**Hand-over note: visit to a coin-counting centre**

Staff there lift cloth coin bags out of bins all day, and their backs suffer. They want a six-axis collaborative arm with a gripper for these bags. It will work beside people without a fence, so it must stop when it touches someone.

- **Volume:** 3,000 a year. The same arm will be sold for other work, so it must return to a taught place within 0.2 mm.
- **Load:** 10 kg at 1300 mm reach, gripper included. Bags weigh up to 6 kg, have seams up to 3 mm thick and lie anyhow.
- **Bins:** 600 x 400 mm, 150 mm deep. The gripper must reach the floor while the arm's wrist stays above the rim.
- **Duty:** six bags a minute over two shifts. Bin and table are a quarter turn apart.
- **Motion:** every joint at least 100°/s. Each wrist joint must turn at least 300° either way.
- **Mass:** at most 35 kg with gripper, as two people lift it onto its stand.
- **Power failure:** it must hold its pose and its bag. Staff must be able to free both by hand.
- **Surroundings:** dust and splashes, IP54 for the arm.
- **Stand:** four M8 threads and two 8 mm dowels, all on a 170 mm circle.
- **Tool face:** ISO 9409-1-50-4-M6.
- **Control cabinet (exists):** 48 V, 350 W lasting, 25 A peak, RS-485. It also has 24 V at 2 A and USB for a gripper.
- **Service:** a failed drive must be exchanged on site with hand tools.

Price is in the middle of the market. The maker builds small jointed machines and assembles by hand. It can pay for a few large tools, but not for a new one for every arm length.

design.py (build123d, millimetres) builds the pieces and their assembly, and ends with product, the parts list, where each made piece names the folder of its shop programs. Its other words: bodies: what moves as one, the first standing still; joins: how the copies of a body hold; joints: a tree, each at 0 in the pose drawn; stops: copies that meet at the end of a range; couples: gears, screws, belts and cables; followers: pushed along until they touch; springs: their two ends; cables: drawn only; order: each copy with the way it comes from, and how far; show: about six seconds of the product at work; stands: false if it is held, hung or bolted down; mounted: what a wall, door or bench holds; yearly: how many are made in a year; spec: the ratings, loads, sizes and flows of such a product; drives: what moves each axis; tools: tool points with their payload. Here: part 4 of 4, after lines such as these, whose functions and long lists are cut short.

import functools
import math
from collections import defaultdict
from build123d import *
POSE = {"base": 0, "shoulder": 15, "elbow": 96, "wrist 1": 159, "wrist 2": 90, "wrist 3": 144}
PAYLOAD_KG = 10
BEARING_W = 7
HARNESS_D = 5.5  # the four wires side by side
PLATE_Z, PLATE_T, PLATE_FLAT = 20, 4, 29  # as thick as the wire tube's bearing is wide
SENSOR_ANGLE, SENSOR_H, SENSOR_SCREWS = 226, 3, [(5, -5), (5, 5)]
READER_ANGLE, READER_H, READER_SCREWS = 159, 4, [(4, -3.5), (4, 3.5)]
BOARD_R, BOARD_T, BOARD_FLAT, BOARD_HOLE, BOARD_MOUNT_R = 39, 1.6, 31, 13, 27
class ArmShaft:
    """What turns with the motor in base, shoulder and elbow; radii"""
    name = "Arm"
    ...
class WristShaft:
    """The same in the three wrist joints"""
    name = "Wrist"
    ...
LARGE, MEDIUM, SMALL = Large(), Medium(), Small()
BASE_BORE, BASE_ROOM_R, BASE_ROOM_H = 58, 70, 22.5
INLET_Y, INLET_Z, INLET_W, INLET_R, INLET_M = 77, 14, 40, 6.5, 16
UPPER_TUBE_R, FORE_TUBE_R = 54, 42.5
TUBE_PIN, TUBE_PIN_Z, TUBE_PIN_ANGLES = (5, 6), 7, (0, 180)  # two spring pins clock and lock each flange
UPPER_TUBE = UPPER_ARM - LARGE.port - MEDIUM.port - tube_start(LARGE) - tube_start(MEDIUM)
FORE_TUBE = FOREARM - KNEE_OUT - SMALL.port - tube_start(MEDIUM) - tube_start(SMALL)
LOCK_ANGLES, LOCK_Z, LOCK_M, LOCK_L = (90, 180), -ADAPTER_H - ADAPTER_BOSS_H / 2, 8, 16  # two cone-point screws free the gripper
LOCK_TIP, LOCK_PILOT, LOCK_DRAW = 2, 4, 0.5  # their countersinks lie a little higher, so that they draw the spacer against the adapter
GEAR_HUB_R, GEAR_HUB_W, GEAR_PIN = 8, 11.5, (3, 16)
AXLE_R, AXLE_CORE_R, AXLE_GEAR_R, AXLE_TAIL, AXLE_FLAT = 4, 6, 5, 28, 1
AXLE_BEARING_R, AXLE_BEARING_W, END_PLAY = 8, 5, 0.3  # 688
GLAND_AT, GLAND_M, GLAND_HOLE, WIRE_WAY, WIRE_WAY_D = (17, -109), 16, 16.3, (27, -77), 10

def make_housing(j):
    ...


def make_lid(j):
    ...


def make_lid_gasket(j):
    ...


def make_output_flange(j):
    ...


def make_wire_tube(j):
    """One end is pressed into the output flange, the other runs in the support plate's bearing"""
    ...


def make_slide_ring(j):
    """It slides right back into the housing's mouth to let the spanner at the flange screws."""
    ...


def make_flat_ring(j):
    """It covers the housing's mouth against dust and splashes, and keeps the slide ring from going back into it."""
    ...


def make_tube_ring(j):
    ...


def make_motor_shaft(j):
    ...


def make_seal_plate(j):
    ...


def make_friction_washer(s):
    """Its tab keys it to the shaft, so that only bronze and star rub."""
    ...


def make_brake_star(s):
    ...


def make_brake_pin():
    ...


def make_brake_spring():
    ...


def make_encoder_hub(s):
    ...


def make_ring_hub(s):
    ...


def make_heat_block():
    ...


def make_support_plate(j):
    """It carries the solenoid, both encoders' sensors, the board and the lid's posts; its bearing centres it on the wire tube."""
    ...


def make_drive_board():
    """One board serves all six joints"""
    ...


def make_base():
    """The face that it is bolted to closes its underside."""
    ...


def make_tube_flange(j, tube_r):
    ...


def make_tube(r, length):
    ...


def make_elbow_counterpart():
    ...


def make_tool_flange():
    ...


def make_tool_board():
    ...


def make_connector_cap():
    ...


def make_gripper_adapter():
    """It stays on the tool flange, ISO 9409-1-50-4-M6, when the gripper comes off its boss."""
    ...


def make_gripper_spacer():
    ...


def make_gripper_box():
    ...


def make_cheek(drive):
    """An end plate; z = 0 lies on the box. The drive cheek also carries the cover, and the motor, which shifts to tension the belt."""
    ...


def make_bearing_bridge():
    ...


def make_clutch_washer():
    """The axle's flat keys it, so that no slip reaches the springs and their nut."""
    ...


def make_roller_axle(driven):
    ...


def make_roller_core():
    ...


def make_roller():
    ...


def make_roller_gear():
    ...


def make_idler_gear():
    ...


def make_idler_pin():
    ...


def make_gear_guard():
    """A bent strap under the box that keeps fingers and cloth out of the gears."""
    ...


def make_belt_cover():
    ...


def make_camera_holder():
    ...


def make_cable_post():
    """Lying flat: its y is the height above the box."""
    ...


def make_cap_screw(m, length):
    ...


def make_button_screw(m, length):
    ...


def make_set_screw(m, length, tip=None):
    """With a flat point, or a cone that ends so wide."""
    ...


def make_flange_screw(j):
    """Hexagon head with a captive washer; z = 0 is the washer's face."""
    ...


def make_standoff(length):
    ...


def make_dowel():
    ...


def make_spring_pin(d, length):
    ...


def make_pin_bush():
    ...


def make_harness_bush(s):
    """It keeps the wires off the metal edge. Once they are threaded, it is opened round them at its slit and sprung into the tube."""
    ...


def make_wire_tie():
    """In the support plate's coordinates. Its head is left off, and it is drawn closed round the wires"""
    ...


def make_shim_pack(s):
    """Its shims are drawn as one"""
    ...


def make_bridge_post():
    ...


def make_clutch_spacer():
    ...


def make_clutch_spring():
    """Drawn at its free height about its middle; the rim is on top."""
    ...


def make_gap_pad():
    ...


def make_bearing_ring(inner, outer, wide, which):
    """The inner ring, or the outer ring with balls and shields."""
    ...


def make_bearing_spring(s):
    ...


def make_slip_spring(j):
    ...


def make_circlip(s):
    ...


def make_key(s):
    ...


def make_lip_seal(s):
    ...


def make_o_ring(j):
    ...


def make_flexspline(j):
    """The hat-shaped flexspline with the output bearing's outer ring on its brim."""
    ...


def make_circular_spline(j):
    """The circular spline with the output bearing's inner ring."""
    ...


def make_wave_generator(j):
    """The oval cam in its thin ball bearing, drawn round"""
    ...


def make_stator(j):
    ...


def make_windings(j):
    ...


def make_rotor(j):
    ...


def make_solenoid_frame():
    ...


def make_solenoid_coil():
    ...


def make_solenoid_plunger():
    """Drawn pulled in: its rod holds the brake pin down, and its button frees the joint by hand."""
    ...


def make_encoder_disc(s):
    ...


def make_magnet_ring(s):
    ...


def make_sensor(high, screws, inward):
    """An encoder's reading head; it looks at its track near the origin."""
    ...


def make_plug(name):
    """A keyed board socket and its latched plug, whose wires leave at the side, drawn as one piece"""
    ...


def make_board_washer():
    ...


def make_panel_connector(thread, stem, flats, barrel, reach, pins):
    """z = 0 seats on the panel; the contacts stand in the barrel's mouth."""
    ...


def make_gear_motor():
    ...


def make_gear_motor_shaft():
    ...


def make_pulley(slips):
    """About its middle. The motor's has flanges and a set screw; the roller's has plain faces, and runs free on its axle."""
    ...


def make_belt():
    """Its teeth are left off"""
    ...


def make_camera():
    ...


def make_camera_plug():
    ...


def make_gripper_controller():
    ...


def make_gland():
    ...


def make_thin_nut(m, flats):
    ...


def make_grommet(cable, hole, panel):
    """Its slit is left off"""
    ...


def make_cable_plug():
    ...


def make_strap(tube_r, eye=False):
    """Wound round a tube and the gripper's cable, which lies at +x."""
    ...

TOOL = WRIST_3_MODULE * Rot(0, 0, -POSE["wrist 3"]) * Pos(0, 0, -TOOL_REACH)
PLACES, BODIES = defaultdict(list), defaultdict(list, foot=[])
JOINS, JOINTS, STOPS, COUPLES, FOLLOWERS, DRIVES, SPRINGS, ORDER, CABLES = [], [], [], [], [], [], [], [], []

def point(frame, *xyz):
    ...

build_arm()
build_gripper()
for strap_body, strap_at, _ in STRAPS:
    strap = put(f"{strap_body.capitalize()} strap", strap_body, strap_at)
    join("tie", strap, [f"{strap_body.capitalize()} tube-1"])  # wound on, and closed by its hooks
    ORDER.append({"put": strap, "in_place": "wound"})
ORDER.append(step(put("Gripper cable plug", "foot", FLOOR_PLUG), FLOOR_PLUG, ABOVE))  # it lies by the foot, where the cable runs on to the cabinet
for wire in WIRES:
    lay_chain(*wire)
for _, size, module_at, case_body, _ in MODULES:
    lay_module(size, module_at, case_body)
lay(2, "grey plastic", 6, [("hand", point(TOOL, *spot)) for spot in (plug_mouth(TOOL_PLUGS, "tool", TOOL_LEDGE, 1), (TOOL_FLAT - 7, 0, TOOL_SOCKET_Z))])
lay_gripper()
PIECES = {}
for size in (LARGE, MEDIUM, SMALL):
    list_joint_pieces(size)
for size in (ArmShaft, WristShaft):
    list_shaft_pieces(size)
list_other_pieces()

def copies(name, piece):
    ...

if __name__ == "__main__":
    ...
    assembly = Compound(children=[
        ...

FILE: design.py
        *copies("Large flange screw", make_flange_screw(LARGE)),  # Large flange screw
        *copies("Large slip spring", make_slip_spring(LARGE)),  # Large slip spring
        *copies("Large O ring", make_o_ring(LARGE)),  # Large O ring
        *copies("Medium housing", make_housing(MEDIUM)),  # Medium housing
        *copies("Medium lid", make_lid(MEDIUM)),  # Medium lid
        *copies("Medium lid gasket", make_lid_gasket(MEDIUM)),  # Medium lid gasket
        *copies("Medium output flange", make_output_flange(MEDIUM)),  # Medium output flange
        *copies("Medium wire tube", make_wire_tube(MEDIUM)),  # Medium wire tube
        *copies("Medium slide ring", make_slide_ring(MEDIUM)),  # Medium slide ring
        *copies("Medium flat ring", make_flat_ring(MEDIUM)),  # Medium flat ring
        *copies("Medium tube ring", make_tube_ring(MEDIUM)),  # Medium tube ring
        *copies("Medium motor shaft", make_motor_shaft(MEDIUM)),  # Medium motor shaft
        *copies("Medium seal plate", make_seal_plate(MEDIUM)),  # Medium seal plate
        *copies("Medium support plate", make_support_plate(MEDIUM)),  # Medium support plate
        *copies("Medium flexspline", make_flexspline(MEDIUM)),  # Medium flexspline
        *copies("Medium circular spline", make_circular_spline(MEDIUM)),  # Medium circular spline
        *copies("Medium wave generator", make_wave_generator(MEDIUM)),  # Medium wave generator
        *copies("Medium stator", make_stator(MEDIUM)),  # Medium stator
        *copies("Medium windings", make_windings(MEDIUM)),  # Medium windings
        *copies("Medium rotor", make_rotor(MEDIUM)),  # Medium rotor
        *copies("Medium flange screw", make_flange_screw(MEDIUM)),  # Medium flange screw
        *copies("Medium slip spring", make_slip_spring(MEDIUM)),  # Medium slip spring
        *copies("Medium O ring", make_o_ring(MEDIUM)),  # Medium O ring
        *copies("Small housing", make_housing(SMALL)),  # Small housing
        *copies("Small lid", make_lid(SMALL)),  # Small lid
        *copies("Small lid gasket", make_lid_gasket(SMALL)),  # Small lid gasket
        *copies("Small output flange", make_output_flange(SMALL)),  # Small output flange
        *copies("Small wire tube", make_wire_tube(SMALL)),  # Small wire tube
        *copies("Small slide ring", make_slide_ring(SMALL)),  # Small slide ring
        *copies("Small flat ring", make_flat_ring(SMALL)),  # Small flat ring
        *copies("Small tube ring", make_tube_ring(SMALL)),  # Small tube ring
        *copies("Small motor shaft", make_motor_shaft(SMALL)),  # Small motor shaft
        *copies("Small seal plate", make_seal_plate(SMALL)),  # Small seal plate
        *copies("Small support plate", make_support_plate(SMALL)),  # Small support plate
        *copies("Small flexspline", make_flexspline(SMALL)),  # Small flexspline
        *copies("Small circular spline", make_circular_spline(SMALL)),  # Small circular spline
        *copies("Small wave generator", make_wave_generator(SMALL)),  # Small wave generator
        *copies("Small stator", make_stator(SMALL)),  # Small stator
        *copies("Small windings", make_windings(SMALL)),  # Small windings
        *copies("Small rotor", make_rotor(SMALL)),  # Small rotor
        *copies("Small flange screw", make_flange_screw(SMALL)),  # Small flange screw
        *copies("Small slip spring", make_slip_spring(SMALL)),  # Small slip spring
        *copies("Small O ring", make_o_ring(SMALL)),  # Small O ring
        *copies("Arm brake star", make_brake_star(ArmShaft)),  # Arm brake star
        *copies("Arm encoder hub", make_encoder_hub(ArmShaft)),  # Arm encoder hub
        *copies("Bearing 6807 inner", make_bearing_ring(ArmShaft.journal, ArmShaft.bearing_r, BEARING_W, "inner")),  # Bearing 6807 inner
        *copies("Bearing 6807 outer", make_bearing_ring(ArmShaft.journal, ArmShaft.bearing_r, BEARING_W, "outer")),  # Bearing 6807 outer
        *copies("Arm bearing spring", make_bearing_spring(ArmShaft)),  # Arm bearing spring
        *copies("Arm friction washer", make_friction_washer(ArmShaft)),  # Arm friction washer
        *copies("Arm circlip", make_circlip(ArmShaft)),  # Arm circlip
        *copies("Arm key", make_key(ArmShaft)),  # Arm key
        *copies("Arm lip seal", make_lip_seal(ArmShaft)),  # Arm lip seal
        *copies("Arm encoder disc", make_encoder_disc(ArmShaft)),  # Arm encoder disc
        *copies("Arm magnet ring", make_magnet_ring(ArmShaft)),  # Arm magnet ring
        *copies("Arm ring hub", make_ring_hub(ArmShaft)),  # Arm ring hub
        *copies("Arm harness bush", make_harness_bush(ArmShaft)),  # Arm harness bush
        *copies("Arm shim pack", make_shim_pack(ArmShaft)),  # Arm shim pack
        *copies("Bearing 6706 inner", make_bearing_ring(ArmShaft.ring_journal, ArmShaft.ring_bearing_r, PLATE_T, "inner")),  # Bearing 6706 inner
        *copies("Bearing 6706 outer", make_bearing_ring(ArmShaft.ring_journal, ArmShaft.ring_bearing_r, PLATE_T, "outer")),  # Bearing 6706 outer
        *copies("Wrist brake star", make_brake_star(WristShaft)),  # Wrist brake star
        *copies("Wrist encoder hub", make_encoder_hub(WristShaft)),  # Wrist encoder hub
        *copies("Bearing 6804 inner", make_bearing_ring(WristShaft.journal, WristShaft.bearing_r, BEARING_W, "inner")),  # Bearing 6804 inner
        *copies("Bearing 6804 outer", make_bearing_ring(WristShaft.journal, WristShaft.bearing_r, BEARING_W, "outer")),  # Bearing 6804 outer
        *copies("Wrist bearing spring", make_bearing_spring(WristShaft)),  # Wrist bearing spring
        *copies("Wrist friction washer", make_friction_washer(WristShaft)),  # Wrist friction washer
        *copies("Wrist circlip", make_circlip(WristShaft)),  # Wrist circlip
        *copies("Wrist key", make_key(WristShaft)),  # Wrist key
        *copies("Wrist lip seal", make_lip_seal(WristShaft)),  # Wrist lip seal
        *copies("Wrist encoder disc", make_encoder_disc(WristShaft)),  # Wrist encoder disc
        *copies("Wrist magnet ring", make_magnet_ring(WristShaft)),  # Wrist magnet ring
        *copies("Wrist ring hub", make_ring_hub(WristShaft)),  # Wrist ring hub
        *copies("Wrist harness bush", make_harness_bush(WristShaft)),  # Wrist harness bush
        *copies("Wrist shim pack", make_shim_pack(WristShaft)),  # Wrist shim pack
        *copies("Bearing 6703 inner", make_bearing_ring(WristShaft.ring_journal, WristShaft.ring_bearing_r, PLATE_T, "inner")),  # Bearing 6703 inner
        *copies("Bearing 6703 outer", make_bearing_ring(WristShaft.ring_journal, WristShaft.ring_bearing_r, PLATE_T, "outer")),  # Bearing 6703 outer
        *copies("Base", make_base()),  # Base
        *copies("Shoulder tube flange", make_tube_flange(LARGE, UPPER_TUBE_R)),  # Shoulder tube flange
        *copies("Elbow tube flange", make_tube_flange(MEDIUM, UPPER_TUBE_R)),  # Elbow tube flange
        *copies("Forearm tube flange", make_tube_flange(MEDIUM, FORE_TUBE_R)),  # Forearm tube flange
        *copies("Wrist tube flange", make_tube_flange(SMALL, FORE_TUBE_R)),  # Wrist tube flange
        *copies("Tool flange", make_tool_flange()),  # Tool flange
        *copies("Connector cap", make_connector_cap()),  # Connector cap
        *copies("Upper arm tube", make_tube(UPPER_TUBE_R, UPPER_TUBE)),  # Upper arm tube
        *copies("Forearm tube", make_tube(FORE_TUBE_R, FORE_TUBE)),  # Forearm tube
        *copies("Tube pin", make_spring_pin(*TUBE_PIN)),  # Tube pin
        *copies("Gripper adapter", make_gripper_adapter()),  # Gripper adapter
        *copies("Gripper spacer", make_gripper_spacer()),  # Gripper spacer
        *copies("Drive cheek", make_cheek(drive=True)),  # Drive cheek
        *copies("Idle cheek", make_cheek(drive=False)),  # Idle cheek
        *copies("Cable post", make_cable_post()),  # Cable post
        *copies("Elbow counterpart", make_elbow_counterpart()),  # Elbow counterpart
        *copies("Brake pin", make_brake_pin()),  # Brake pin
        *copies("Brake spring", make_brake_spring()),  # Brake spring
        *copies("Pin bush", make_pin_bush()),  # Pin bush
        *copies("Heat block", make_heat_block()),  # Heat block
        *copies("Gap pad", make_gap_pad()),  # Gap pad
        *copies("Board grommet", make_grommet(HARNESS_D, BOARD_HOLE, BOARD_T)),  # Board grommet
        *copies("Wire tie", make_wire_tie()),  # Wire tie
        *copies("Drive board", make_drive_board()),  # Drive board
        *copies("Tool board", make_tool_board()),  # Tool board
        *copies("Gripper box", make_gripper_box()),  # Gripper box
        *copies("Front axle", make_roller_axle(driven=True)),  # Front axle
        *copies("Rear axle", make_roller_axle(driven=False)),  # Rear axle
        *copies("Roller", make_roller()),  # Roller
        *copies("Roller gear", make_roller_gear()),  # Roller gear
        *copies("Roller core", make_roller_core()),  # Roller core
        *copies("Idler gear", make_idler_gear()),  # Idler gear
        *copies("Idler pin", make_idler_pin()),  # Idler pin
        *copies("Gear pin", make_spring_pin(*GEAR_PIN)),  # Gear pin
        *copies("Gear guard", make_gear_guard()),  # Gear guard
        *copies("Belt cover", make_belt_cover()),  # Belt cover
        *copies("Camera holder", make_camera_holder()),  # Camera holder
        *copies("Standoff 20", make_standoff(20)),  # Standoff 20
        *copies("Standoff 10", make_standoff(10)),  # Standoff 10
        *copies("Standoff 45", make_standoff(45)),  # Standoff 45
        *copies("Standoff 40", make_standoff(40)),  # Standoff 40
        *copies("Standoff 30", make_standoff(30)),  # Standoff 30
        *copies("Standoff 35", make_standoff(35)),  # Standoff 35
        *copies("Standoff 25", make_standoff(25)),  # Standoff 25
        *copies("Lid screw", make_button_screw(3, 8)),  # Lid screw
        *copies("Alignment screw", make_set_screw(3, 6)),  # Alignment screw
        *copies("Base alignment screw", make_button_screw(3, 6)),  # Base alignment screw
        *copies("Tool alignment screw", make_button_screw(3, 6)),  # Tool alignment screw
        *copies("Dowel", make_dowel()),  # Dowel
        *copies("Cap screw M5x40", make_cap_screw(5, 40)),  # Cap screw M5x40
        *copies("Cap screw M5x20", make_cap_screw(5, 20)),  # Cap screw M5x20
        *copies("Set screw M3x4", make_set_screw(3, 4)),  # Set screw M3x4
        *copies("Set screw M3x3", make_set_screw(3, 3)),  # Set screw M3x3
        *copies("Cap screw M2x6", make_cap_screw(2, 6)),  # Cap screw M2x6
        *copies("Cap screw M2x8", make_cap_screw(2, 8)),  # Cap screw M2x8
        *copies("Cap screw M3x6", make_cap_screw(3, 6)),  # Cap screw M3x6
        *copies("Cap screw M4x30", make_cap_screw(4, 30)),  # Cap screw M4x30
        *copies("Cap screw M4x16", make_cap_screw(4, 16)),  # Cap screw M4x16
        *copies("Cap screw M3x25", make_cap_screw(3, 25)),  # Cap screw M3x25
        *copies("Cap screw M3x12", make_cap_screw(3, 12)),  # Cap screw M3x12
        *copies("Cap screw M2.5x6", make_cap_screw(2.5, 6)),  # Cap screw M2.5x6
        *copies("Button screw M3x6", make_button_screw(3, 6)),  # Button screw M3x6
        *copies("Cap screw M6x16", make_cap_screw(6, 16)),  # Cap screw M6x16
        *copies("Cap screw M4x12", make_cap_screw(4, 12)),  # Cap screw M4x12
        *copies("Cap screw M3x10", make_cap_screw(3, 10)),  # Cap screw M3x10
        *copies("Set screw M4x5", make_set_screw(4, 5)),  # Set screw M4x5
        *copies("Lock screw", make_set_screw(LOCK_M, LOCK_L, LOCK_TIP)),  # Lock screw
        *copies("Board washer", make_board_washer()),  # Board washer
        *copies("Solenoid frame", make_solenoid_frame()),  # Solenoid frame
        *copies("Solenoid coil", make_solenoid_coil()),  # Solenoid coil
        *copies("Solenoid plunger", make_solenoid_plunger()),  # Solenoid plunger
        *copies("Motor encoder sensor", make_sensor(SENSOR_H, SENSOR_SCREWS, 3)),  # Motor encoder sensor
        *copies("Output encoder reader", make_sensor(READER_H, READER_SCREWS, 5)),  # Output encoder reader
        *copies("Power plug", make_plug("Power plug")),  # Power plug
        *copies("Motor plug", make_plug("Motor plug")),  # Motor plug
        *copies("Signal plug", make_plug("Signal plug")),  # Signal plug
        *copies("Sensor plug", make_plug("Sensor plug")),  # Sensor plug
        *copies("Tool power plug", make_plug("Tool power plug")),  # Tool power plug
        *copies("Brake plug", make_plug("Brake plug")),  # Brake plug
        *copies("Encoder plug", make_plug("Encoder plug")),  # Encoder plug
        *copies("Thermistor plug", make_plug("Thermistor plug")),  # Thermistor plug
        *copies("Tool connector", make_panel_connector(8, 7, 10, 8, 9, 8)),  # Tool connector
        *copies("Base connector", make_panel_connector(INLET_M, INLET_Y - BASE_ROOM_R, 19, 17, 24, 5)),  # Base connector
        *copies("Gear motor", make_gear_motor()),  # Gear motor
        *copies("Gear motor shaft", make_gear_motor_shaft()),  # Gear motor shaft
        *copies("Pulley", make_pulley(slips=False)),  # Pulley
        *copies("Slip pulley", make_pulley(slips=True)),  # Slip pulley
        *copies("Bearing bridge", make_bearing_bridge()),  # Bearing bridge
        *copies("Bridge post", make_bridge_post()),  # Bridge post
        *copies("Cap screw M3x30", make_cap_screw(3, 30)),  # Cap screw M3x30
        *copies("Clutch spacer", make_clutch_spacer()),  # Clutch spacer
        *copies("Clutch washer", make_clutch_washer()),  # Clutch washer
        *copies("Clutch spring", make_clutch_spring()),  # Clutch spring
        *copies("Clutch nut", make_thin_nut(2 * AXLE_R, 13)),  # Clutch nut
        *copies("Belt", make_belt()),  # Belt
        *copies("Bearing 688 inner", make_bearing_ring(AXLE_R, AXLE_BEARING_R, AXLE_BEARING_W, "inner")),  # Bearing 688 inner
        *copies("Bearing 688 outer", make_bearing_ring(AXLE_R, AXLE_BEARING_R, AXLE_BEARING_W, "outer")),  # Bearing 688 outer
        *copies("Camera", make_camera()),  # Camera
        *copies("Camera plug", make_camera_plug()),  # Camera plug
        *copies("Gripper controller", make_gripper_controller()),  # Gripper controller
        *copies("Gland", make_gland()),  # Gland
        *copies("Gland nut", make_thin_nut(GLAND_M, 20)),  # Gland nut
        *copies("Gripper cable plug", make_cable_plug()),  # Gripper cable plug
        *copies("Upper arm strap", make_strap(UPPER_TUBE_R)),  # Upper arm strap
        *copies("Forearm strap", make_strap(FORE_TUBE_R, eye=True)),  # Forearm strap
    ])

product = {
    "name": "Six-axis collaborative arm, 10 kg, with roller gripper",
    "yearly": 3000,
    "pieces": PIECES,
    "bodies": dict(BODIES),
    "joins": JOINS,  # all screws but those of the lids and covers are also set with thread locker
    "joints": sorted(JOINTS, key=lambda joint: joint["name"] not in POSE),
    "stops": STOPS,
    "couples": COUPLES,
    "followers": FOLLOWERS,
    "springs": SPRINGS,
    # Rated is the gears' limit for the average over a cycle; stretched out level at full load, shoulder and elbow lie between that and their peak.
    "drives": sorted(DRIVES, key=lambda drive: drive["joint"] not in POSE),
    "tools": [{"on": "Tool flange-1", "at": point(TOOL, 0, 0, 0), "payload_kg": PAYLOAD_KG}],
    # 48 V, 7 A typical and 25 A peak, to which the controller holds all axes together: fused in its cabinet, through the base connector,
    # then red and black 2.5 mm2 from board to board, as far as the tool board's own fuse.
    # The cabinet's stop button gives a stop of category 1: the motors brake the arm (the loaded shoulder in 0.3 s and 16 degrees), the pins drop at standstill,
    # and the contactors open this rail then, or after 0.5 s at the latest. The braking resistor stays on the arm's side of them; each drive board has a clamp diode.
    # 12 V, 1 A: made on each drive board down to a rail of 14 V, so that a joint which loses supply or bus still brakes by its motor, on what that feeds back.
    # It reaches gate drivers and solenoid through two switches in series: the controller's, which reads the motor encoder, and the monitor's, which reads the output encoder.
    # Both read the phase currents, the rail and the switched 12 V, and both talk on the bus; each tries its switch at start-up.
    # Either opens it when speed or force pass their limits, or a stop doesn't slow the joint; only then does a pin meet a turning star.
    # 3.3 V, 0.15 A: stepped down from the 12 V, for both processors, bus and encoders.
    # Each motor: its board's three-phase bridge, by three leads to the motor plug; 23 A peak in the large, 17 A in the medium, 8 A in the small joints.
    # Each motor's thermistor: a twin lead to its plug; it trips the joint, as does the one beside the bridge.
    # Each brake solenoid: its board's low-side switch, by two leads to the brake plug, 0.25 A.
    # Each motor encoder and output encoder: a flat cable to its plug on top of the board.
    # RS-485: the white and black pair, from the base connector through all boards to its terminator on the tool board; a TVS array clamps it beside every bus socket.
    # 12 or 24 V, 0.6 A: made on the tool board, whose processor chooses it, for the capped M8 connector.
    # Gripper, 24 V, 2 A and USB: by its own strapped cable to its controller, which feeds the gear motor with its encoder and brake, and the camera by the orange lead.
    # The stop button cuts this rail too, and the gear motor's spring brake then holds the bag through the clutch, which a pull of 110 N or a key in the front axle overcomes.
    # From the forearm's strap to the post, 890 of that cable are laid: at the far ends of their ranges wrist 1 takes up 865, wrist 2 770, wrist 3 750.
    # While this gripper is fitted, the controller's joint limits keep the wrists from adding up such turns.
    "cables": CABLES,
    "order": ORDER,
    "show": [
        {"move": {"shoulder": 17, "elbow": 6, "wrist 1": -23, "wrist 3": 35}, "seconds": 1.2},
        {"move": {"gripper": 180}, "seconds": 0.9},
        {"move": {"shoulder": -12, "elbow": 2, "wrist 1": 10, "wrist 3": 0}, "seconds": 1},
        {"move": {"base": -85, "shoulder": 22, "elbow": -32, "wrist 1": 10, "wrist 2": 25, "wrist 3": -90}, "seconds": 1.5},
        {"move": {"gripper": 0}, "seconds": 0.9},
        {"move": dict.fromkeys(POSE, 0), "seconds": 1.5},
    ],
    "stands": False,
    "mounted": ["Base-1"],
    "spec": {"grams": 28900 + 2000, "volts": 48, "watts": 350, "mates": [["Base-1", "PCD 170"], ["Tool flange-1", "PCD 50"]]},
}
